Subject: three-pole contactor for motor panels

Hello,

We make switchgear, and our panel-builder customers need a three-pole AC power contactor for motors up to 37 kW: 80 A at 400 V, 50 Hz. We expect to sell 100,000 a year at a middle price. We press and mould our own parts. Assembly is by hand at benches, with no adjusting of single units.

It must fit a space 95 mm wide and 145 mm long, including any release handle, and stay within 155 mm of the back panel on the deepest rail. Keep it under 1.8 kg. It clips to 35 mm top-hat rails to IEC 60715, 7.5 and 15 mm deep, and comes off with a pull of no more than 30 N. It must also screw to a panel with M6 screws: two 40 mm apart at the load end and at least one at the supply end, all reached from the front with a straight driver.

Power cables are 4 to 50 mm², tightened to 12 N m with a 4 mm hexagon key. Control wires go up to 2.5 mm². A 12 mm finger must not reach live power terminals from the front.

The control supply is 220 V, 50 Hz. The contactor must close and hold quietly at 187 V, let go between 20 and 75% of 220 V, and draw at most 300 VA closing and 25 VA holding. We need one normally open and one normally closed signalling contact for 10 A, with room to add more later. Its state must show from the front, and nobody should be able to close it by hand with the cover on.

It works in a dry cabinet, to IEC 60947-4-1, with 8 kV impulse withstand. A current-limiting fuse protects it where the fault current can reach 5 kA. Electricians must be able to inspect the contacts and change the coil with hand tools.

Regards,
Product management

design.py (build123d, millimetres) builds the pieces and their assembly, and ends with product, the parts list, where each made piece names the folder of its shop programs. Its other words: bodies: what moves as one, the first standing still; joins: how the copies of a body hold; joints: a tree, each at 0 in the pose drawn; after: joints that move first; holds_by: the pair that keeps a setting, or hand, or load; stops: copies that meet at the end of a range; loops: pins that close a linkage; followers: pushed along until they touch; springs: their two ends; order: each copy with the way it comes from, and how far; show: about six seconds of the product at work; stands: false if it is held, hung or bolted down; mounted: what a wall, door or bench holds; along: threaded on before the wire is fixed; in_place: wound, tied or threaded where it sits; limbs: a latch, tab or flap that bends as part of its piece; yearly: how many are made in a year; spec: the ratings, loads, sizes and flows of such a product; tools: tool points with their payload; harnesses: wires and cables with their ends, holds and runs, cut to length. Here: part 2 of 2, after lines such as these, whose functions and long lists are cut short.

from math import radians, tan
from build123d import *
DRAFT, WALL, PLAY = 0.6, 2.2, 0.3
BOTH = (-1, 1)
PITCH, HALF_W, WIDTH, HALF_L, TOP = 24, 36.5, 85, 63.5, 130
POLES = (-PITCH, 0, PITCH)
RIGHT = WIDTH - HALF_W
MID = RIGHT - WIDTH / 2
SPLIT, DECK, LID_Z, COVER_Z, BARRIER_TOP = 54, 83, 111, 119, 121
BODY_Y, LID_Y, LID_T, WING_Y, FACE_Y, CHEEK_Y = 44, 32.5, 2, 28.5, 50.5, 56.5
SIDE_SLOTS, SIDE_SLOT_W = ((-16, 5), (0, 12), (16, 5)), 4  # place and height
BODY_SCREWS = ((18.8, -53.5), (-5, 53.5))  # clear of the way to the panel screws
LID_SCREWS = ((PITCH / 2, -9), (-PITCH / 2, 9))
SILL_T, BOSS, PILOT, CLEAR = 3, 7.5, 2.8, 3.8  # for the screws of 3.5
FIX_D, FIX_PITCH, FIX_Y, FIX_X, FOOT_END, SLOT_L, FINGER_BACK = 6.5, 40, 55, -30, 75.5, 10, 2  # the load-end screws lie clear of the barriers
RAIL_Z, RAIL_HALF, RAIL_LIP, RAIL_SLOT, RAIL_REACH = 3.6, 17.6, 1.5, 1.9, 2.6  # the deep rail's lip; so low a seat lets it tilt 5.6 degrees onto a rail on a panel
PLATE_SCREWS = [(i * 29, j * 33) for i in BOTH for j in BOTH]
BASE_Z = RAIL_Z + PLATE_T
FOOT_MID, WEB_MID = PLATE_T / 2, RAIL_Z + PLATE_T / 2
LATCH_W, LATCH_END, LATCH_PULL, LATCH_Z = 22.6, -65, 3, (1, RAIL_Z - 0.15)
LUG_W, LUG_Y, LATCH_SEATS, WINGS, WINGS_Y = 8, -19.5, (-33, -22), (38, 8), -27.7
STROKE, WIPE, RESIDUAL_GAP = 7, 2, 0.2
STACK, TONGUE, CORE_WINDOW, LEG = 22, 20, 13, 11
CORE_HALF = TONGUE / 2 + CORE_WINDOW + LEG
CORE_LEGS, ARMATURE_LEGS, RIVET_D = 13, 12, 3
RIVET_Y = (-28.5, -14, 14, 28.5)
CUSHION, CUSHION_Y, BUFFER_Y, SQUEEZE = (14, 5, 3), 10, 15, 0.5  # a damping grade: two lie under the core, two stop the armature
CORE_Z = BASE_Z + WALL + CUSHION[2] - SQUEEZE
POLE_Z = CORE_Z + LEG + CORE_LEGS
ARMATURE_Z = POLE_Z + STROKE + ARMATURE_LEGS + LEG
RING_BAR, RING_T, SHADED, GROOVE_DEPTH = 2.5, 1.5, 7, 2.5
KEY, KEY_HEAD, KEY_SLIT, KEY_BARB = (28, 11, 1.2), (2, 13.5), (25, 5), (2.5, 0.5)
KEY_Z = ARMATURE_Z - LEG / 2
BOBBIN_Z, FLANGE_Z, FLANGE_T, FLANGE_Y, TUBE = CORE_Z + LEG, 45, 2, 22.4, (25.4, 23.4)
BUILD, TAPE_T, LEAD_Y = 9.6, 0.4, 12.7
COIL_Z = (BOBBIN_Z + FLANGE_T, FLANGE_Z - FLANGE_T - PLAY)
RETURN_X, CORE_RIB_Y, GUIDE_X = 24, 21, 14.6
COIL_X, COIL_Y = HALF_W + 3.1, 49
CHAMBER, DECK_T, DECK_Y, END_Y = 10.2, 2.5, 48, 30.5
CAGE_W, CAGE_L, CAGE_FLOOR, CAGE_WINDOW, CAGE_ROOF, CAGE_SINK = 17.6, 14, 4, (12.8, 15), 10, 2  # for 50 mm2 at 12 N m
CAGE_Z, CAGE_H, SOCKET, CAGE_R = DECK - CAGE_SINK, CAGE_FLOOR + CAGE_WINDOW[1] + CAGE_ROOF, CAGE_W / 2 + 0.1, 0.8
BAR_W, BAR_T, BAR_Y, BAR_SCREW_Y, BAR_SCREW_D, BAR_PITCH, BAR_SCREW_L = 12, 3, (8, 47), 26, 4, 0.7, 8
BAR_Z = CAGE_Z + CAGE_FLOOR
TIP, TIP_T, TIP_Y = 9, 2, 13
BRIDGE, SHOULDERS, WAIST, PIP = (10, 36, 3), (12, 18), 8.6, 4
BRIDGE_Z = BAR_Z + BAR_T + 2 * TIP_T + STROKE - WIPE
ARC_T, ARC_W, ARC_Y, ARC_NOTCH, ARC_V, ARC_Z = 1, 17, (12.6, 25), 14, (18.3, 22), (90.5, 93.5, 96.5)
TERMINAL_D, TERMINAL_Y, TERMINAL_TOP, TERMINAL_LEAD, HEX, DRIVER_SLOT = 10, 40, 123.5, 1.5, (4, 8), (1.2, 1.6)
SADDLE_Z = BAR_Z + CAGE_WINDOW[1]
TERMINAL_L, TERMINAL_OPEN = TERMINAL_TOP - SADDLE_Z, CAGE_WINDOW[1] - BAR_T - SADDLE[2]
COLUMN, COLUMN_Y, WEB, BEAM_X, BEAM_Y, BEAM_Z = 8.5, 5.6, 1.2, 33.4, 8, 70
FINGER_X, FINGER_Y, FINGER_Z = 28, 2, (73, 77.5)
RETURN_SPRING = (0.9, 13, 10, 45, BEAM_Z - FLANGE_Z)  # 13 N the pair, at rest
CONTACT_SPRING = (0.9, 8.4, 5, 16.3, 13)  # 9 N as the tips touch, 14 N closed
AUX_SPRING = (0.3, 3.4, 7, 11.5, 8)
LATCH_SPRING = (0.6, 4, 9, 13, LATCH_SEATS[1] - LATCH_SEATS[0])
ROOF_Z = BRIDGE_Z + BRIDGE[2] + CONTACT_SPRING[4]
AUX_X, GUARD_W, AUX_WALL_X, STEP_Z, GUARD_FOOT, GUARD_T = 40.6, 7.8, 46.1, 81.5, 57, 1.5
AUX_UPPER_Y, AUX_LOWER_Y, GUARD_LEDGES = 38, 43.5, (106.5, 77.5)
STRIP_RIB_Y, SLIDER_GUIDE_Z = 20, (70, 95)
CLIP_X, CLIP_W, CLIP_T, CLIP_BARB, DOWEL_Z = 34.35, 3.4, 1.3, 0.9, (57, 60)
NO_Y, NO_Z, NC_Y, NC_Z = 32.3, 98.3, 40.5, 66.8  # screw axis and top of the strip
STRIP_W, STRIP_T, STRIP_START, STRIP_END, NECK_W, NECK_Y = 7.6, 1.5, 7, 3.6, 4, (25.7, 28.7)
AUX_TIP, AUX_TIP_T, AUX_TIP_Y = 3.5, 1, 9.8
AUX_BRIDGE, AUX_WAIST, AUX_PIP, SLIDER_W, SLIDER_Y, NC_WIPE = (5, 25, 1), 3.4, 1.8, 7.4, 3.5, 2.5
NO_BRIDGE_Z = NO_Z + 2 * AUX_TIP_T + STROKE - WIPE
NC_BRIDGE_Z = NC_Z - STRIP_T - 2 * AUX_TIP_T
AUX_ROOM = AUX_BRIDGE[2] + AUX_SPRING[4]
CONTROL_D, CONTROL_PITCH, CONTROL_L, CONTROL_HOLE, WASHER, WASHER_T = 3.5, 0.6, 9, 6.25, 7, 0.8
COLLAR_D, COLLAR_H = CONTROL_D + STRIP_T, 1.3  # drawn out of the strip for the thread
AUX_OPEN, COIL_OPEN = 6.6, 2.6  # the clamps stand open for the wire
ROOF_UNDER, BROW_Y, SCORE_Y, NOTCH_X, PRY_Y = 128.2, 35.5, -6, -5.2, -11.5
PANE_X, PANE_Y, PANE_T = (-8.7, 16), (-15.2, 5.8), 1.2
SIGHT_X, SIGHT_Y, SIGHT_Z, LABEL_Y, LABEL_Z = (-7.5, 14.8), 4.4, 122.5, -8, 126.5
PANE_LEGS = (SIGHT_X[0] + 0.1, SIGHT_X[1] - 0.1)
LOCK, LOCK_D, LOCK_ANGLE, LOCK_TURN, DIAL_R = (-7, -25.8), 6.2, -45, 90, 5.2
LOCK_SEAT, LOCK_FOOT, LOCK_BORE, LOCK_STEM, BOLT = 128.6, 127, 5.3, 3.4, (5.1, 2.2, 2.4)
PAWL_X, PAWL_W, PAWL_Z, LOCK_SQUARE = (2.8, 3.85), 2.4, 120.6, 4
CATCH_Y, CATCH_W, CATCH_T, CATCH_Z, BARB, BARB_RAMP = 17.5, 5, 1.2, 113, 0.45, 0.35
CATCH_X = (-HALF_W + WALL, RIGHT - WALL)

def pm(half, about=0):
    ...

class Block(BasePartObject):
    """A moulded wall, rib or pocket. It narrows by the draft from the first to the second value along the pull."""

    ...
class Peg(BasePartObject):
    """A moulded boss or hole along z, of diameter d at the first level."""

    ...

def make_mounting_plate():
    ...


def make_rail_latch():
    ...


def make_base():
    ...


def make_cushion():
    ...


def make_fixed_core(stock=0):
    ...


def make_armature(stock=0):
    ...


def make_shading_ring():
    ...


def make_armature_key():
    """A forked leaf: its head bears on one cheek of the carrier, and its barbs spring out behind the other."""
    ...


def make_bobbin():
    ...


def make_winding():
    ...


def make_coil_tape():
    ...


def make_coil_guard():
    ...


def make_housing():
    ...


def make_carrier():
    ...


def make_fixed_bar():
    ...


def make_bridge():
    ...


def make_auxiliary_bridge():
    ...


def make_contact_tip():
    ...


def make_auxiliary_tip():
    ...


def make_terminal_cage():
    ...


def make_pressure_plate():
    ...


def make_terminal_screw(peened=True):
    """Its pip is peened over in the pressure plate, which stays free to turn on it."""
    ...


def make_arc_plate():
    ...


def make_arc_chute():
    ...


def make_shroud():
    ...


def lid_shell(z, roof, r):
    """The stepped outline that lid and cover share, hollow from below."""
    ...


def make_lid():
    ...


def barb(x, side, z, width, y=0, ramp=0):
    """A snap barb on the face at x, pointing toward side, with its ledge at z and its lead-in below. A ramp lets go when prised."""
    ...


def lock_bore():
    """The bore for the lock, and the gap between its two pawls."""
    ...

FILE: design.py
def make_cover():
    with BuildPart() as cover:
        with BuildSketch(Plane.XY.offset(ROOF_UNDER)) as roof:
            with BuildLine():
                brow = ThreePointArc((HALF_W, LID_Y), (0, BROW_Y), (-HALF_W, LID_Y))
                Polyline(brow @ 1, (-HALF_W, -LID_Y), (HALF_W, -LID_Y), (HALF_W, -WING_Y), (RIGHT, -WING_Y), (RIGHT, WING_Y), (HALF_W, WING_Y), brow @ 0)
            make_face()
            fillet([v for v in roof.vertices() if abs(v.Y) > WING_Y + 1 or v.X > HALF_W + 1], 1)
        extrude(amount=TOP - ROOF_UNDER)
        chamfer(cover.edges().group_by(Axis.Z)[-1], 0.5)
        add(lid_shell((ROOF_UNDER, COVER_Z), ROOF_UNDER, 1))
        Block((PANE_X[0] - 0.6, PANE_X[1] + 0.6), (PANE_Y[0], -SIGHT_Y), (ROOF_UNDER, LABEL_Z - 1.5))
        Block((SIGHT_X[0] - 1.8, SIGHT_X[1] + 1.8), pm(SIGHT_Y + 1.6), (ROOF_UNDER, SIGHT_Z))
        Block(PANE_X, PANE_Y, (TOP, TOP - PANE_T), mode=Mode.SUBTRACT)
        Block(SIGHT_X, pm(SIGHT_Y), (TOP, SIGHT_Z), mode=Mode.SUBTRACT)
        Block(SIGHT_X, (PANE_Y[0] + 1.4, LABEL_Y), (TOP, LABEL_Z), mode=Mode.SUBTRACT)  # label pocket
        Block(pm(HALF_W - 2), pm(0.25, SCORE_Y), (TOP, TOP - 0.2), mode=Mode.SUBTRACT)
        with Locations((NOTCH_X, -LID_Y)):  # way for a seal wire
            Block(pm(0.6), pm(0.9), (TOP, ROOF_UNDER), mode=Mode.SUBTRACT)
            Block(pm(0.6), pm(0.9), (ROOF_UNDER - 2, ROOF_UNDER), mode=Mode.SUBTRACT)
        with Locations(LOCK):
            Peg(9.6, (ROOF_UNDER, LOCK_FOOT))
            Peg(LOCK_D + PLAY, (TOP, LOCK_SEAT), mode=Mode.SUBTRACT)
            Block(pm(PAWL_X[1]), pm(PAWL_W / 2), (LOCK_FOOT, PAWL_Z))
        add(lock_bore(), mode=Mode.SUBTRACT)
        with BuildSketch(Plane((*LOCK, PAWL_Z), (1, 0, 0), (0, -1, 0))):  # the pawls bear on the lock's square and catch over its collar
            Polygon((LOCK_SQUARE / 2, 0), (PAWL_X[0], 0), (PAWL_X[0], 2.2), (LOCK_SQUARE / 2, 0.9), align=None)
            mirror(about=Plane.YZ)
        extrude(amount=PAWL_W / 2 - 0.1, both=True)
        with BuildSketch(Plane.XY.offset(TOP)):  # the lock's travel
            SlotArc(CenterArc(LOCK, DIAL_R, 80, LOCK_TURN, mode=Mode.PRIVATE), 0.6)
        extrude(amount=-0.2, mode=Mode.SUBTRACT)
        for side, x in zip(BOTH, CATCH_X):  # catches
            for s in BOTH:
                Block((x, x - side * (CATCH_T + 0.3)), pm(CATCH_W / 2, s * CATCH_Y), (ROOF_UNDER, CATCH_Z - 1.7))
                Block((x + side * 0.6, x - side * (CATCH_T + 0.3)), pm(CATCH_W / 2, s * CATCH_Y), (ROOF_UNDER, COVER_Z))
                add(barb(x, side, CATCH_Z, CATCH_W - 0.6, s * CATCH_Y, BARB_RAMP))
    return cover.part


def make_window():
    with BuildPart() as window:
        Block((PANE_X[0] + 0.1, PANE_X[1] - 0.1), (PANE_Y[0] + 0.1, PANE_Y[1] - 0.1), (TOP - PANE_T, TOP))
        for side, x in zip(BOTH, PANE_LEGS):
            Block((x, x - side * CATCH_T), pm(3), (TOP - PANE_T, SIGHT_Z - 1.75))
            add(barb(x, side, SIGHT_Z - 0.05, 5.6))
    return window.part


def make_cover_lock():
    """A captive quarter-turn stud: its head bears on the cover, its square clicks between the pawls, and its bolt lies under the lid."""
    head, barrel, stem, collar = LOCK_D / 2, BOLT[0] / 2, LOCK_STEM / 2, PAWL_Z - PLAY
    under = COVER_Z - LID_T - 0.25
    with BuildPart() as lock:
        with BuildSketch(Plane.XZ):
            Polygon((0, under - BOLT[2]), (stem, under - BOLT[2] + 0.05), (stem, COVER_Z + 0.2), (barrel, collar - 0.4),
                    (barrel, LOCK_SEAT), (head, LOCK_SEAT + 0.03), (head, TOP), (0, TOP + 0.1), align=None)
        revolve(axis=Axis.Z)
        with BuildSketch(Plane.XY.offset(collar)):  # square
            Circle(LOCK_D)
            Rectangle(LOCK_SQUARE, LOCK_SQUARE, rotation=-LOCK_ANGLE, mode=Mode.SUBTRACT)
        extrude(amount=2.8, mode=Mode.SUBTRACT)
        with BuildSketch(Plane.XY.offset(under)):  # bolt
            Circle(barrel)
            Rectangle(LOCK_D, BOLT[1], mode=Mode.INTERSECT)
        extrude(amount=-BOLT[2])
        for s in BOTH:
            Block(pm(0.55), (s * (head + 0.2), 0), (TOP - 0.9, TOP + 1), "y", mode=Mode.SUBTRACT)
    return lock.part


def side_slots():
    return [Block((RIGHT, CLIP_X), pm(SIDE_SLOT_W / 2, y), (SPLIT + 3, SPLIT + 3 + height), "x", mode=Mode.PRIVATE) for y, height in SIDE_SLOTS]


def make_auxiliary_housing():
    rim, mouth = AUX_X + GUARD_W / 2 + 0.1, HALF_W + 0.1
    upper, lower, wall = AUX_UPPER_Y, AUX_LOWER_Y, (NECK_Y[0] + PLAY, NECK_Y[1] - PLAY)
    with BuildPart() as housing:
        with BuildSketch(Plane.YZ.offset(AUX_WALL_X)) as side:
            with BuildLine():
                Polyline((0, SPLIT), (lower, SPLIT), (lower, STEP_Z), (upper, STEP_Z), (upper, LID_Z), (0, LID_Z))
                mirror(about=Plane.YZ)
            make_face()
        extrude(amount=RIGHT - AUX_WALL_X)
        chamfer([e for e in housing.edges().group_by(Axis.X)[-1] if e.length < 40], 0.6)
        for s in BOTH:
            Block((AUX_WALL_X, rim), (s * wall[0], s * (NO_Y + STRIP_END)), (SPLIT, LID_Z), "x")
            Block((AUX_WALL_X, rim), (s * wall[0], s * lower), (SPLIT, STEP_Z), "x")
            Block((AUX_WALL_X, mouth), (s * (SLIDER_Y + 0.25), s * lower), (SPLIT, SPLIT + 1.8), "x")
            Block((AUX_WALL_X, mouth), (s * wall[0], s * wall[1]), (SPLIT + 1, LID_Z - GUARD_T - 0.1), "x")
            Block((AUX_WALL_X, mouth), pm(1, s * STRIP_RIB_Y), (SPLIT + 1, LID_Z - 6), "x")
            Block((AUX_WALL_X, CLIP_X), pm(1, s * STRIP_RIB_Y), DOWEL_Z, "x")  # dowel in the housing's wall
            for y, z in ((NO_Y, NO_Z), (NC_Y, NC_Z)):  # shelves take the screwdriver's push
                Block((AUX_WALL_X, mouth), (s * (wall[0] + 0.5), s * (y - COLLAR_D / 2 - 0.2)), pm(1, z - STRIP_T - 1.05), "x")
            Block((AUX_WALL_X, mouth), pm(0.9, s * (SLIDER_Y + 1.15)), SLIDER_GUIDE_Z, "x")  # slider guides
            Block((AUX_WALL_X, rim), (s * (CATCH_Y + CATCH_W / 2 + 1), s * (WING_Y - WALL - 0.2)), (LID_Z - 3, LID_Z + 3), "x")  # lug under the lid
            Block((AUX_WALL_X, rim), (s * 30, s * (BODY_Y - 6.5)), (SPLIT - 3, SPLIT + 1), "x")  # lug in the base
            for z in (NO_Z, NC_Z):  # slots for the strips
                Block((mouth, AUX_X + NECK_W / 2 + 0.15), pm(2, s * sum(wall) / 2), pm(STRIP_T / 2 + 0.1, z - STRIP_T / 2), "x", mode=Mode.SUBTRACT)
                Block((mouth, AUX_X + STRIP_W / 2 + 0.15), pm(2, s * STRIP_RIB_Y), pm(STRIP_T / 2 + 0.1, z - STRIP_T / 2), "x", mode=Mode.SUBTRACT)
            for z in (STEP_Z - GUARD_T, GUARD_FOOT):
                Block((mouth, rim), pm(2, s * sum(wall) / 2), (z - 0.2, z + GUARD_T + 0.2), "x", mode=Mode.SUBTRACT)
        Block((AUX_WALL_X, rim), pm(1), (SLIDER_GUIDE_Z[0] + 1, LID_Z - 1), "x")  # the slider's back runs on this rib
        for y, height in SIDE_SLOTS[::2]:  # clips catch behind the housing's wall; the slots free their barbs
            barb_z, tip = SPLIT + 3 + height - CLIP_BARB, CLIP_X - 2.2
            Block((AUX_WALL_X, tip), pm(CLIP_W / 2, y), (barb_z, barb_z + CLIP_BARB + CLIP_T), "x")
            with BuildSketch(Plane.XZ.offset(-y)):
                Polygon((tip, barb_z), (CLIP_X - 0.3, barb_z), (tip, barb_z + 1.1), align=None)
            extrude(amount=CLIP_W, both=True, mode=Mode.SUBTRACT)
        add(side_slots(), mode=Mode.SUBTRACT)
    return housing.part


def guard_holes(end):
    """For a cross-head screwdriver of size 2. The washers are too wide to pass."""
    levels = ((NO_Y, CONTROL_HOLE, (LID_Z, LID_Z - GUARD_T)), (NC_Y, CONTROL_HOLE + 0.65, (LID_Z, STEP_Z - GUARD_T)))
    return [Pos(0, end * y) * Peg(d, z, mode=Mode.PRIVATE) for y, d, z in levels]


def auxiliary_guard(end):
    across, hook = (GUARD_W / 2, -GUARD_W / 2), (end * (NECK_Y[0] - 1.3), end * (NECK_Y[0] + 0.1))
    upper, lower = NO_Y + STRIP_END + 0.1, NC_Y + STRIP_END + 0.1
    with BuildPart() as guard:
        for level, way, face in ((LID_Z, -1, upper + 1.2), (STEP_Z, -1, lower + 1.1), (GUARD_FOOT, 1, lower + 1.6)):  # shelves hook behind the chamber's end wall
            Block(across, (hook[0], end * face), (level, level + way * GUARD_T), "x")
            Block(across, hook, (level, level + way * 4), "x")
        for inner, t, z in ((upper, 1.2, (NO_Z, LID_Z)), (upper, 1.45, (NO_Z - 1, GUARD_LEDGES[0])), (upper, 2.5, (STEP_Z - 1, NO_Z)), (lower, 1.1, (NC_Z, STEP_Z)), (lower, 1.6, (GUARD_FOOT, GUARD_LEDGES[1]))):
            Block(across, (end * inner, end * (inner + t)), z, "x")
        for y, t, z, foot, ledge in ((upper, 1.45, NO_Z, STEP_Z + 0.5, GUARD_LEDGES[0]), (lower, 1.6, NC_Z, GUARD_FOOT, GUARD_LEDGES[1])):
            Block(across[::-1], pm(3, end * (y + 1)), (z - 0.1, z + 3.4), "x", mode=Mode.SUBTRACT)  # entry for a wire on each side of the screw
            Block((across[0], across[0] + GUARD_T), (end * y, end * (y + t)), (foot, ledge), "x")  # post beside it
        add(guard_holes(end), mode=Mode.SUBTRACT)
    return guard.part


def make_auxiliary_guard():
    return auxiliary_guard(-1)


def make_auxiliary_supply_guard():
    return auxiliary_guard(1)


def make_slider():
    no, nc = NO_BRIDGE_Z, NC_BRIDGE_Z
    with BuildPart() as slider:
        Block(pm(SLIDER_W / 2), (0, SLIDER_Y), (nc - AUX_ROOM - 1.8, no + AUX_ROOM + 1.8), "y")
        Block((FINGER_X - AUX_X, 0), (0, FINGER_Y), FINGER_Z, "y")
        Block(pm(SLIDER_W / 2 - 1.6), (SLIDER_Y, 0.9), (nc + NC_WIPE + 2, no - 2), "y", mode=Mode.SUBTRACT)
        for sill, roof, up in ((no, no + AUX_ROOM, 1), (nc + NC_WIPE, nc - AUX_ROOM, -1)):
            Block(pm(AUX_WAIST / 2 + 0.2), (SLIDER_Y, 0), (sill - up * 0.04, roof - up), "y", mode=Mode.SUBTRACT)
            Block(pm(AUX_BRIDGE[0] / 2 + 0.15), (SLIDER_Y, 0), (roof - up * 4, roof + up * 0.04), "y", mode=Mode.SUBTRACT)
            Block(pm(1), (0, 0.7), (roof - up * 0.8, roof + up), "y")  # spring seat
        mirror(about=Plane.XZ)
    return slider.part


def terminal_strip(screw_y):
    with BuildPart() as strip:
        with BuildSketch():
            with Locations((0, (STRIP_START + screw_y + STRIP_END) / 2)):
                RectangleRounded(STRIP_W, screw_y + STRIP_END - STRIP_START, 0.8)
            with Locations(*[(s * (NECK_W + STRIP_W) / 2, sum(NECK_Y) / 2) for s in BOTH]):
                RectangleRounded(STRIP_W, NECK_Y[1] - NECK_Y[0], PLAY, mode=Mode.SUBTRACT)
        extrude(amount=STRIP_T)
        with Locations((0, screw_y)):
            Cylinder(COLLAR_D / 2, 2 * COLLAR_H)
            Hole(CONTROL_D / 2)
    return strip.part


def make_short_strip():
    return terminal_strip(NO_Y)


def make_long_strip():
    return terminal_strip(NC_Y)


def spring(wire, outer, coils, free, fitted):
    with BuildPart() as coil:
        with BuildSketch():
            Circle(outer / 2)
            Circle(outer / 2 - wire, mode=Mode.SUBTRACT)
        extrude(amount=fitted)
    return coil.part


def make_return_spring():
    return spring(*RETURN_SPRING)


def make_contact_spring():
    return spring(*CONTACT_SPRING)


def make_auxiliary_spring():
    return spring(*AUX_SPRING)


def make_latch_spring():
    return spring(*LATCH_SPRING)


def pan_screw(d, length, head, height, point):
    with BuildPart() as screw:
        with BuildSketch(Plane.XZ) as section:
            Polygon((0, -length), (d / 2 - point / 2, -length), (d / 2, point - length), (d / 2, 0), (head / 2, 0), (head / 2, height), (0, height), align=None)
            fillet(section.vertices().group_by(Axis.Y)[-1].sort_by(Axis.X)[-1], height / 2)
        revolve(axis=Axis.Z)
        with Locations((0, 0, height)):
            Box(head * 0.6, 0.9, height * 1.2, mode=Mode.SUBTRACT)
            Box(0.9, head * 0.6, height * 1.2, mode=Mode.SUBTRACT)
    return screw.part


def clamp_screw(d, length, head, height, washer):
    with BuildPart() as screw:
        add(pan_screw(d, length, head, height, 0.3))
        Cylinder(washer / 2, WASHER_T, align=(Align.CENTER, Align.CENTER, Align.MAX))  # its captive washer is loose on the shank
    return screw.part


def make_control_screw():
    return clamp_screw(CONTROL_D, CONTROL_L, 6, 2.4, WASHER)


def make_bar_screw():
    return clamp_screw(BAR_SCREW_D, BAR_SCREW_L, 7.6, 3, 2 * BAR_SCREW_D)


def make_rivet():
    with BuildPart() as rivet:
        with Locations((0, 0, -STACK / 2)):
            with Locations(*[(0, 0, s * (STACK / 2 - 1)) for s in BOTH]):
                Sphere(2.8)
            Box(4 * RIVET_D, 4 * RIVET_D, STACK, mode=Mode.SUBTRACT)
            Cylinder(RIVET_D / 2, STACK)
    return rivet.part


def at(x=0, y=0, z=0, end=1):
    """A place; at the load end (end = -1) the piece is turned half round."""
    return Location((x, y, z), 0 if end > 0 else 180)


FLIP = Rot(0, 180, 0)
TERMINALS = [(x, s) for x in POLES for s in BOTH]
CONTROLS = [(x, s * y, z + gap, gap) for x, y, z, gap in ((AUX_X, NO_Y, NO_Z, AUX_OPEN), (COIL_X, COIL_Y, FLANGE_Z + STRIP_T, COIL_OPEN), (AUX_X, NC_Y, NC_Z, AUX_OPEN)) for s in BOTH]

if __name__ == "__main__":
    tip, aux_tip, rivet, aux_bridge, aux_spring = make_contact_tip(), make_auxiliary_tip(), make_rivet(), make_auxiliary_bridge(), make_auxiliary_spring()
    cushion, ring, short, long = make_cushion(), make_shading_ring(), make_short_strip(), make_long_strip()
    bar, cage, arc_plate, main_bridge, shroud = make_fixed_bar(), make_terminal_cage(), make_arc_plate(), make_bridge(), make_shroud()
    coil_guard, chute, return_spring, contact_spring = make_coil_guard(), make_arc_chute(), make_return_spring(), make_contact_spring()
    long_screw, plate_screw, lid_screw = pan_screw(3.5, 13, 6.6, 2.9, 2.8), pan_screw(3.5, 9.5, 6.6, 2.9, 2.8), pan_screw(2.9, 9.5, 5.5, 2.4, 2.3)
    control_screw, bar_screw, terminal_screw, pressure_plate = make_control_screw(), make_bar_screw(), make_terminal_screw(), make_pressure_plate()
    assembly = Compound(children=[
        at(MID) * make_mounting_plate(),  # Mounting plate-1
        at(MID) * make_rail_latch(),  # Rail latch-1
        at(MID, LATCH_SEATS[0], WEB_MID) * Rot(-90, 0, 0) * make_latch_spring(),  # Latch spring-1
        at() * make_base(),  # Base-1
        *[at(MID + x, y, RAIL_Z) * FLIP * plate_screw for x, y in PLATE_SCREWS],  # Plate screw
        *[at(0, s * CUSHION_Y, BASE_Z + WALL) * cushion for s in BOTH],  # Cushion
        *[at(0, s * BUFFER_Y, ARMATURE_Z) * cushion for s in BOTH],  # Cushion
        at(z=CORE_Z) * make_fixed_core(),  # Fixed core-1
        *[at(0, s * (CORE_HALF - SHADED / 2), POLE_Z - GROOVE_DEPTH) * ring for s in BOTH],  # Shading ring
        at(z=ARMATURE_Z) * FLIP * make_armature(),  # Armature-1
        *[at(STACK / 2, y, z) * Rot(0, 90, 0) * rivet for z in (CORE_Z + LEG / 2, KEY_Z) for y in RIVET_Y],  # Rivet
        at(z=KEY_Z - KEY[2] / 2) * make_armature_key(),  # Armature key-1
        at() * make_bobbin(),  # Bobbin-1
        at(z=COIL_Z[0]) * make_winding(),  # Winding-1
        at(z=COIL_Z[0]) * make_coil_tape(),  # Coil tape-1
        *[at(COIL_X, end=s) * coil_guard for s in BOTH],  # Coil guard
        *[at(s * RETURN_X, 0, FLANGE_Z) * return_spring for s in BOTH],  # Return spring
        at() * make_carrier(),  # Carrier-1
        at() * make_housing(),  # Housing-1
        *[at(x, y, SPLIT + SILL_T) * long_screw for x, y in BODY_SCREWS],  # Housing screw
        *[at(x, 0, BAR_Z, s) * bar for x, s in TERMINALS],  # Fixed bar
        *[at(x, s * BAR_SCREW_Y, DECK - DECK_T - WASHER_T) * FLIP * bar_screw for x, s in TERMINALS],  # Bar screw
        *[at(x, s * TIP_Y, BAR_Z + BAR_T) * tip for x, s in TERMINALS],  # Contact tip
        *[at(x, s * TIP_Y, BRIDGE_Z) * FLIP * tip for x, s in TERMINALS],  # Contact tip
        *[at(x, 0, BRIDGE_Z) * main_bridge for x in POLES],  # Bridge
        *[at(x, 0, BRIDGE_Z + BRIDGE[2]) * contact_spring for x in POLES],  # Contact spring
        *[at(x, s * TERMINAL_Y, CAGE_Z, s) * Rot(0, 0, 90) * cage for x, s in TERMINALS],  # Terminal cage
        *[at(x, s * TERMINAL_Y, TERMINAL_TOP) * terminal_screw for x, s in TERMINALS],  # Terminal screw
        *[at(x, s * TERMINAL_Y, SADDLE_Z) * FLIP * pressure_plate for x, s in TERMINALS],  # Pressure plate
        *[at(x, end=s) * chute for x, s in TERMINALS],  # Arc chute
        *[at(x, 0, z, s) * arc_plate for x, s in TERMINALS for z in ARC_Z],  # Arc plate
        at() * make_auxiliary_housing(),  # Auxiliary housing-1
        at(AUX_X) * make_slider(),  # Slider-1
        at(AUX_X, 0, NO_BRIDGE_Z) * aux_bridge,  # Auxiliary bridge-1
        at(AUX_X, 0, NC_BRIDGE_Z) * FLIP * aux_bridge,  # Auxiliary bridge-2
        *[at(AUX_X, 0, z) * aux_spring for z in (NO_BRIDGE_Z + AUX_BRIDGE[2], NC_BRIDGE_Z - AUX_ROOM)],  # Auxiliary spring
        *[at(AUX_X, 0, NO_Z - STRIP_T, s) * short for s in BOTH],  # Short strip
        *[at(COIL_X, s * (COIL_Y - NO_Y), FLANGE_Z, s) * short for s in BOTH],  # Short strip
        *[at(AUX_X, 0, NC_Z - STRIP_T, s) * long for s in BOTH],  # Long strip
        *[at(AUX_X, s * AUX_TIP_Y, z) * aux_tip for z in (NO_Z, NC_BRIDGE_Z) for s in BOTH],  # Auxiliary tip
        *[at(AUX_X, s * AUX_TIP_Y, z) * FLIP * aux_tip for z in (NO_BRIDGE_Z, NC_Z - STRIP_T) for s in BOTH],  # Auxiliary tip
        *[at(x, y, z + WASHER_T) * control_screw for x, y, z, _ in CONTROLS],  # Control screw
        at(AUX_X) * make_auxiliary_guard(),  # Auxiliary guard-1
        at(AUX_X) * make_auxiliary_supply_guard(),  # Auxiliary supply guard-1
        at() * make_lid(),  # Lid-1
        *[at(x, y, LID_Z + WALL) * lid_screw for x, y in LID_SCREWS],  # Lid screw
        *[at(end=s) * shroud for s in BOTH],  # Shroud
        at() * make_cover(),  # Cover-1
        at() * make_window(),  # Window-1
        Location(LOCK, LOCK_ANGLE) * make_cover_lock(),  # Cover lock-1
    ])


def copies(name, *numbers):
    return [f"{name}-{n}" for n in numbers]


def put(names, way=(0, 0, 1), travel=60, **more):
    return {"put": names, "from": way, "travel": travel, **more}


def made(name, material, finish, **more):
    return name, {"folder": name.lower().replace(" ", "_"), "material": material, "finish": finish, **more}


def thread(male, d, pitch, a, b):
    return [{"male": male, "d": d, "pitch": pitch, "from": a, "to": b}]


SIX, UP, DOWN, LEFTWARD, RIGHTWARD = range(1, 7), (0, 0, 1), (0, 0, -1), (-1, 0, 0), (1, 0, 0)
AUX_TIPS_ON = [*copies("Short strip", 1, 2), *copies("Auxiliary bridge", 2, 2, 1, 1), *copies("Long strip", 1, 2)]
DARK, PALE, BLUE = "#39434f plastic", "#e6e5e0 plastic", "#2c4a80 plastic"

product = {
    "name": "Three-pole AC contactor, 80 A",
    "yearly": 100000,
    "pieces": dict([
        made("Mounting plate", "structural steel S355", "zinc steel"),
        made("Rail latch", "PA6-GF30 V0", BLUE),
        made("Base", "PA6-GF30 V0", DARK),
        made("Cushion", "rubber HNBR", "black rubber"),
        made("Fixed core", "electrical steel M400-50A", "steel"),
        made("Armature", "electrical steel M400-50A", "steel"),
        made("Shading ring", "copper ETP", "copper", set=True),
        made("Armature key", "stainless spring steel 301", "stainless steel"),
        made("Bobbin", "PBT-GF30 V0", "#47494f plastic"),
        made("Winding", "copper winding", "copper"),
        made("Coil tape", "insulation winding", "#e8dfb8 plastic"),
        made("Coil guard", "PA6 V0", PALE),
        made("Carrier", "PBT-GF30 V0", BLUE),
        made("Housing", "PA6-GF30 V0", DARK),
        made("Fixed bar", "copper ETP", "silver", threads=thread(False, BAR_SCREW_D, BAR_PITCH, (0, BAR_SCREW_Y, BAR_T), (0, BAR_SCREW_Y, 0))),
        made("Bridge", "copper ETP", "copper"),
        made("Contact tip", "silver contact AgSnO2", "silver"),
        made("Terminal cage", "sintered steel", "zinc steel", threads=thread(False, TERMINAL_D, TERMINAL_LEAD, (0, 0, CAGE_H), (0, 0, CAGE_H - CAGE_ROOF))),
        made("Terminal screw", "cold-heading steel C10C", "zinc steel", set=True, threads=thread(True, TERMINAL_D, TERMINAL_LEAD, (0, 0, 0), (0, 0, -TERMINAL_L))),
        made("Pressure plate", "structural steel S355", "zinc steel"),
        made("Arc chute", "BMC", "#b9b6ad plastic"),
        made("Arc plate", "steel DC01", "zinc steel"),
        made("Auxiliary housing", "PA6-GF30 V0", DARK),
        made("Slider", "PBT-GF30 V0", BLUE),
        made("Auxiliary bridge", "copper ETP", "copper"),
        made("Auxiliary tip", "silver contact AgNi", "silver"),
        made("Short strip", "brass C260", "silver", threads=thread(False, CONTROL_D, CONTROL_PITCH, (0, NO_Y, STRIP_T), (0, NO_Y, -COLLAR_H))),
        made("Long strip", "brass C260", "silver", threads=thread(False, CONTROL_D, CONTROL_PITCH, (0, NC_Y, STRIP_T), (0, NC_Y, -COLLAR_H))),
        made("Auxiliary guard", "PA6 V0", PALE),
        made("Auxiliary supply guard", "PA6 V0", PALE),
        made("Lid", "PA6-GF30 V0", PALE),
        made("Shroud", "PA6 V0", DARK),
        made("Cover", "PC V0", PALE),
        made("Window", "PC V0", "clear"),
        made("Cover lock", "PA6-GF30 V0", BLUE),
        *[made(f"{kind} spring", "stainless steel 304", "stainless steel") for kind in ("Return", "Latch", "Contact", "Auxiliary")],
        ("Plate screw", {"bought": "TAPPING 3.5x9.5"}),
        ("Housing screw", {"bought": "TAPPING 3.5x13", "finish": "blackened steel"}),
        ("Lid screw", {"bought": "TAPPING 2.9x9.5"}),
        ("Rivet", {"bought": "RIVET 3x22"}),
        ("Bar screw", {"bought": "pan head screw M4 x 8 with captive conical spring washer", "material": "steel", "finish": "zinc steel", "grams": 1.8,
                       "threads": thread(True, BAR_SCREW_D, BAR_PITCH, (0, 0, -WASHER_T), (0, 0, -BAR_SCREW_L))}),
        ("Control screw", {"bought": "terminal screw M3.5 x 9 with captive clamp washer", "material": "steel", "finish": "zinc steel", "grams": 1.3,
                           "threads": thread(True, CONTROL_D, CONTROL_PITCH, (0, 0, -WASHER_T), (0, 0, -CONTROL_L))}),
    ]),
    "bodies": {
        "frame": ["Base-1"],
        "carrier": ["Carrier-1", "Armature-1", "Armature key-1", "Slider-1", *copies("Rivet", 5, 6, 7, 8)],
        **{f"bridge {n}": [f"Bridge-{n}", *copies("Contact tip", 5 + 2 * n, 6 + 2 * n)] for n in (1, 2, 3)},
        "NO bridge": ["Auxiliary bridge-1", *copies("Auxiliary tip", 5, 6)],
        "NC bridge": ["Auxiliary bridge-2", *copies("Auxiliary tip", 3, 4)],
        "latch": ["Rail latch-1"],
        "lock": ["Cover lock-1"],
        **{f"terminal {n}": [f"Terminal screw-{n}"] for n in SIX},
        **{f"plate {n}": [f"Pressure plate-{n}"] for n in SIX},
        **{f"control {n}": [f"Control screw-{n}"] for n in SIX},
    },
    "joins": [
        *[[f"Contact tip-{n}", f"Fixed bar-{n}", "braze"] for n in SIX],  # all tips are brazed by induction
        *[[f"Contact tip-{n + 6}", f"Bridge-{(n + 1) // 2}", "braze"] for n in SIX],
        *[[f"Auxiliary tip-{n + 1}", on, "weld"] for n, on in enumerate(AUX_TIPS_ON)],  # resistance welded
        *[[f"Shading ring-{n}", "Fixed core-1", "crimp"] for n in (1, 2)],
        *[[f"Shroud-{n}", "Housing-1", "snap"] for n in (1, 2)],
        ["Winding-1", "Bobbin-1", "glue"],  # wound on and impregnated
        ["Coil tape-1", "Winding-1", "glue"],
        *[[f"Cushion-{n}", "Housing-1", "press"] for n in (3, 4)],
        ["Armature key-1", "Carrier-1", "snap"],
        ["Auxiliary housing-1", "Housing-1", "snap"],
        ["Window-1", "Cover-1", "snap"],
        ["Cover-1", "Lid-1", "snap"],
    ],
    "joints": [
        {"name": "stroke", "type": "slide", "on": "frame", "moves": "carrier", "at": (0, 0, DECK), "axis": DOWN, "range": [0, STROKE]},
        *[{"name": f"wipe {n}", "type": "slide", "on": "carrier", "moves": f"bridge {n}", "at": (x, 0, BRIDGE_Z), "axis": UP, "range": [0, WIPE]} for n, x in enumerate(POLES, 1)],
        {"name": "NO wipe", "type": "slide", "on": "carrier", "moves": "NO bridge", "at": (AUX_X, 0, NO_BRIDGE_Z), "axis": UP, "range": [0, WIPE]},
        {"name": "NC wipe", "type": "slide", "on": "carrier", "moves": "NC bridge", "at": (AUX_X, 0, NC_BRIDGE_Z), "axis": UP, "range": [0, NC_WIPE]},
        {"name": "release", "type": "slide", "on": "frame", "moves": "latch", "at": (MID, LUG_Y, RAIL_Z), "axis": (0, -1, 0), "range": [0, LATCH_PULL]},
        {"name": "lock", "type": "hinge", "on": "frame", "moves": "lock", "at": (*LOCK, TOP), "axis": UP, "range": [0, LOCK_TURN], "holds_by": ["Cover-1", "Cover lock-1"]},
        *[{"name": f"clamp {n}", "type": "screw", "on": "frame", "moves": f"terminal {n}", "at": (x, s * TERMINAL_Y, TERMINAL_TOP), "axis": DOWN, "pitch": TERMINAL_LEAD,
           "range": [0, 360 * TERMINAL_OPEN / TERMINAL_LEAD]} for n, (x, s) in enumerate(TERMINALS, 1)],
        *[{"name": f"squeeze {n}", "type": "slide", "on": "frame", "moves": f"plate {n}", "at": (x, s * TERMINAL_Y, SADDLE_Z), "axis": DOWN, "range": [0, TERMINAL_OPEN]} for n, (x, s) in enumerate(TERMINALS, 1)],
        *[{"name": f"control clamp {n}", "type": "screw", "on": "frame", "moves": f"control {n}", "at": (x, y, z), "axis": DOWN, "pitch": CONTROL_PITCH,
           "range": [0, 360 * gap / CONTROL_PITCH]} for n, (x, y, z, gap) in enumerate(CONTROLS, 1)],
    ],
    "loops": [{"between": [f"terminal {n}", f"plate {n}"], "at": (x, s * TERMINAL_Y, SADDLE_Z), "axis": UP} for n, (x, s) in enumerate(TERMINALS, 1)],
    "limbs": [{"name": f"pawl {n}", "of": "Cover-1", "box": [(LOCK[0] + x[0], LOCK[1] - PAWL_W, PAWL_Z - 1), (LOCK[0] + x[1], LOCK[1] + PAWL_W, LOCK_FOOT - 0.1)],
               "at": (LOCK[0] + s * sum(PAWL_X) / 2, LOCK[1], LOCK_FOOT), "axis": (0, -s, 0), "range": [-1, 7]} for n, s, x in ((1, -1, (-5, -1)), (2, 1, (1, 5)))],
    "stops": [
        {"joint": "stroke", "at": 0, "between": ["Armature-1", "Cushion-3"]},
        {"joint": "stroke", "at": STROKE, "between": ["Armature-1", "Fixed core-1"]},
        {"joint": "release", "at": 0, "between": ["Rail latch-1", "Mounting plate-1"]},
        {"joint": "release", "at": LATCH_PULL, "between": ["Rail latch-1", "Base-1"]},
        *[{"joint": "lock", "at": angle, "between": ["Cover lock-1", "Lid-1"]} for angle in (0, LOCK_TURN)],
        *[{"joint": f"squeeze {n}", "at": travel, "between": [f"Pressure plate-{n}", f"{stop}-{n}"]} for n in SIX for travel, stop in ((0, "Terminal cage"), (TERMINAL_OPEN, "Fixed bar"))],
    ],
    "followers": [
        *[{"joint": f"wipe {n}", "between": [f"Contact tip-{5 + 2 * n}", f"Contact tip-{2 * n - 1}"], "toward": -1} for n in (1, 2, 3)],
        {"joint": "NO wipe", "between": copies("Auxiliary tip", 5, 1), "toward": -1},
        {"joint": "NC wipe", "between": copies("Auxiliary tip", 3, 7), "toward": 1},
        *[{"joint": f"pawl {n}", "between": [f"pawl {n}", "Cover lock-1"], "toward": -1} for n in (1, 2)],
    ],
    "springs": [
        *[{"copy": f"Return spring-{n}", "from": ["frame", (s * RETURN_X, 0, FLANGE_Z)], "to": ["carrier", (s * RETURN_X, 0, BEAM_Z)]} for n, s in enumerate(BOTH, 1)],
        *[{"copy": f"Contact spring-{n}", "from": [f"bridge {n}", (x, 0, BRIDGE_Z + BRIDGE[2])], "to": ["carrier", (x, 0, ROOF_Z)]} for n, x in enumerate(POLES, 1)],
        {"copy": "Auxiliary spring-1", "from": ["NO bridge", (AUX_X, 0, NO_BRIDGE_Z + AUX_BRIDGE[2])], "to": ["carrier", (AUX_X, 0, NO_BRIDGE_Z + AUX_ROOM)]},
        {"copy": "Auxiliary spring-2", "from": ["carrier", (AUX_X, 0, NC_BRIDGE_Z - AUX_ROOM)], "to": ["NC bridge", (AUX_X, 0, NC_BRIDGE_Z - AUX_BRIDGE[2])]},
        {"copy": "Latch spring-1", "from": ["frame", (MID, LATCH_SEATS[0], WEB_MID)], "to": ["latch", (MID, LATCH_SEATS[1], WEB_MID)]},
    ],
    "order": [
        put(["Mounting plate-1"]),
        {"put": ["Rail latch-1"], "path": [(0, -6.6, 0), (0, 0, -20)]},
        put(["Latch spring-1"]),
        put(["Base-1"]),
        put(copies("Plate screw", 1, 2, 3, 4), DOWN),
        put(copies("Cushion", 1, 2)),
        {"group": "core", "steps": [put(["Fixed core-1"]), put(copies("Rivet", 1, 2, 3, 4), RIGHTWARD), put(copies("Shading ring", 1, 2))]},
        put(["@core"]),
        {"group": "coil", "steps": [
            put(["Bobbin-1"]), *[{"put": [layer], "in_place": "wound"} for layer in ("Winding-1", "Coil tape-1")], put(copies("Short strip", 3, 4)),
            put(copies("Control screw", 3, 4)), put(copies("Coil guard", 1, 2))]},
        put(["@coil"]),
        put(copies("Return spring", 1, 2)),
        {"group": "armature", "steps": [put(["Armature-1"]), put(copies("Rivet", 5, 6, 7, 8), RIGHTWARD), put(["Carrier-1"]), put(["Armature key-1"], RIGHTWARD)]},
        *[{"group": f"bridge {n}", "steps": [put([f"Bridge-{n}"]), put(copies("Contact tip", 5 + 2 * n, 6 + 2 * n), DOWN)]} for n in (1, 2, 3)],
        *[{"group": f"bar {n}", "steps": [put([f"Fixed bar-{n}"]), put([f"Contact tip-{n}"])]} for n in SIX],
        *[{"group": on, "steps": [put([on]), put([f"Auxiliary tip-{n + 1}" for n in range(8) if AUX_TIPS_ON[n] == on], UP if AUX_TIPS_ON.index(on) < 4 else DOWN)]} for on in dict.fromkeys(AUX_TIPS_ON)],
        {"group": "slider", "steps": [
            put(["Slider-1"]), {"put": ["@Auxiliary bridge-1"], "path": [(0, 0, 6.5), (0, 30, 0)]}, {"put": ["@Auxiliary bridge-2"], "path": [(0, 0, -6.5), (0, 30, 0)]},
            put(copies("Auxiliary spring", 1, 2), (0, 1, 0))]},
        {"group": "auxiliary", "steps": [
            put(["Auxiliary housing-1"], RIGHTWARD), put(["@slider"], LEFTWARD), *[put([f"@{length} strip-{n}"], LEFTWARD) for length in ("Short", "Long") for n in (1, 2)],
            put(copies("Control screw", 1, 2, 5, 6), UP, 15), put(["Auxiliary guard-1", "Auxiliary supply guard-1"], LEFTWARD)]},
        *[{"group": f"terminal {n}", "steps": [put([f"Terminal cage-{n}"]), put([f"Pressure plate-{n}"], (0, 1, 0)), put([f"Terminal screw-{n}"])]} for n in SIX],
        *[{"group": f"chute {n}", "steps": [put([f"Arc chute-{n}"]), put(copies("Arc plate", 3 * n - 2, 3 * n - 1, 3 * n), (0, -s, 0))]} for n, (_, s) in enumerate(TERMINALS, 1)],
        {"group": "head", "steps": [
            put(["Housing-1"]), *[put([f"@bar {n}"]) for n in SIX], put(copies("Bar screw", *SIX), DOWN), put(copies("Cushion", 3, 4), DOWN), put(["@armature"], DOWN, 100),
            *[{"put": [f"@bridge {n}"], "path": [(0, 0, 8.8), (0, -90, 0)]} for n in (1, 2, 3)], put(copies("Contact spring", 1, 2, 3), (0, -1, 0), 80),
            *[put([f"@terminal {n}"], (0, s, 0)) for n, (_, s) in enumerate(TERMINALS, 1)], *[put([f"@chute {n}"]) for n in SIX],
            put(["@auxiliary"], RIGHTWARD), put(["Lid-1"]), put(copies("Lid screw", 1, 2))]},
        put(["@head"], UP, 80),
        put(copies("Housing screw", 1, 2), UP, 80),
        put(copies("Shroud", 1, 2)),
        {"group": "cover", "steps": [put(["Cover-1"]), put(["Window-1"])]},
        put(["@cover"]),
        put(["Cover lock-1"], turn={"at": (*LOCK, TOP), "axis": UP, "angle": LOCK_TURN}),
    ],
    "harnesses": [
        {"name": f"Coil lead {net}", "after": "Coil guard-1",
         "ends": {"coil": {"on": "Winding-1", "by": "lead", "at": (TUBE[0] / 2 + BUILD - 3, s * LEAD_Y, COIL_Z[1]), "out": UP},
                  "tag": {"on": strip, "by": "solder", "at": (COIL_X, s * (COIL_Y - NO_Y + STRIP_START + 2), FLANGE_Z + STRIP_T + 0.7), "out": (0, -s, 0)}},
         "holds": {"dab": {"by": "glue", "on": "Bobbin-1", "at": (RETURN_X + 5, s * LEAD_Y, FLANGE_Z + 0.6), "along": RIGHTWARD}},
         "runs": [["coil", 12, "dab", 19, "tag"]],
         "wires": [[net, "coil.1", "tag.1", "AWG24 PTFE white", 0.1]]}
        for net, s, strip in (("A1", 1, "Short strip-4"), ("A2", -1, "Short strip-3"))],
    "show": [
        *[{"move": move, "seconds": seconds} for _ in range(2) for move, seconds in (({"stroke": STROKE}, 0.4), ({"stroke": STROKE}, 0.6), ({"stroke": 0}, 0.4), ({"stroke": 0}, 0.4))],
        {"move": {"release": LATCH_PULL, "lock": LOCK_TURN, "clamp 5": 720}, "seconds": 1.4},
        {"move": {"release": 0, "lock": 0, "clamp 5": 0}, "seconds": 1},
    ],
    "stands": False,
    "mounted": ["Mounting plate-1"],
    "spec": {
        "size": [WIDTH, HALF_L + FOOT_END, TOP], "grams": 1500, "volts": 400, "amps": 80, "hz": 50, "ka": 5, "bil_kv": 8, "watts_lost": 22,  # the main poles; the auxiliary contacts carry 10 A, the coil takes 220 V
        "work": [{"drive": "stroke", "by": "motor", "out": "wipe 2", "travel": WIPE, "rated": 140}],  # the magnet, hot, at 187 V: 17 N open, 53 N as the tips touch, 140 N closed
        "loads": [{"joint": "clamp 5", "newton_metres": 12}],
        "mates": [["Mounting plate-1", "DIN foot", (MID, 0, RAIL_Z), UP]],
        "swap": {"pull": UP, "grip": "Housing-1", "release": "release", "live": False, "tools": True},  # it swings off the fixed hooks first
    },
}
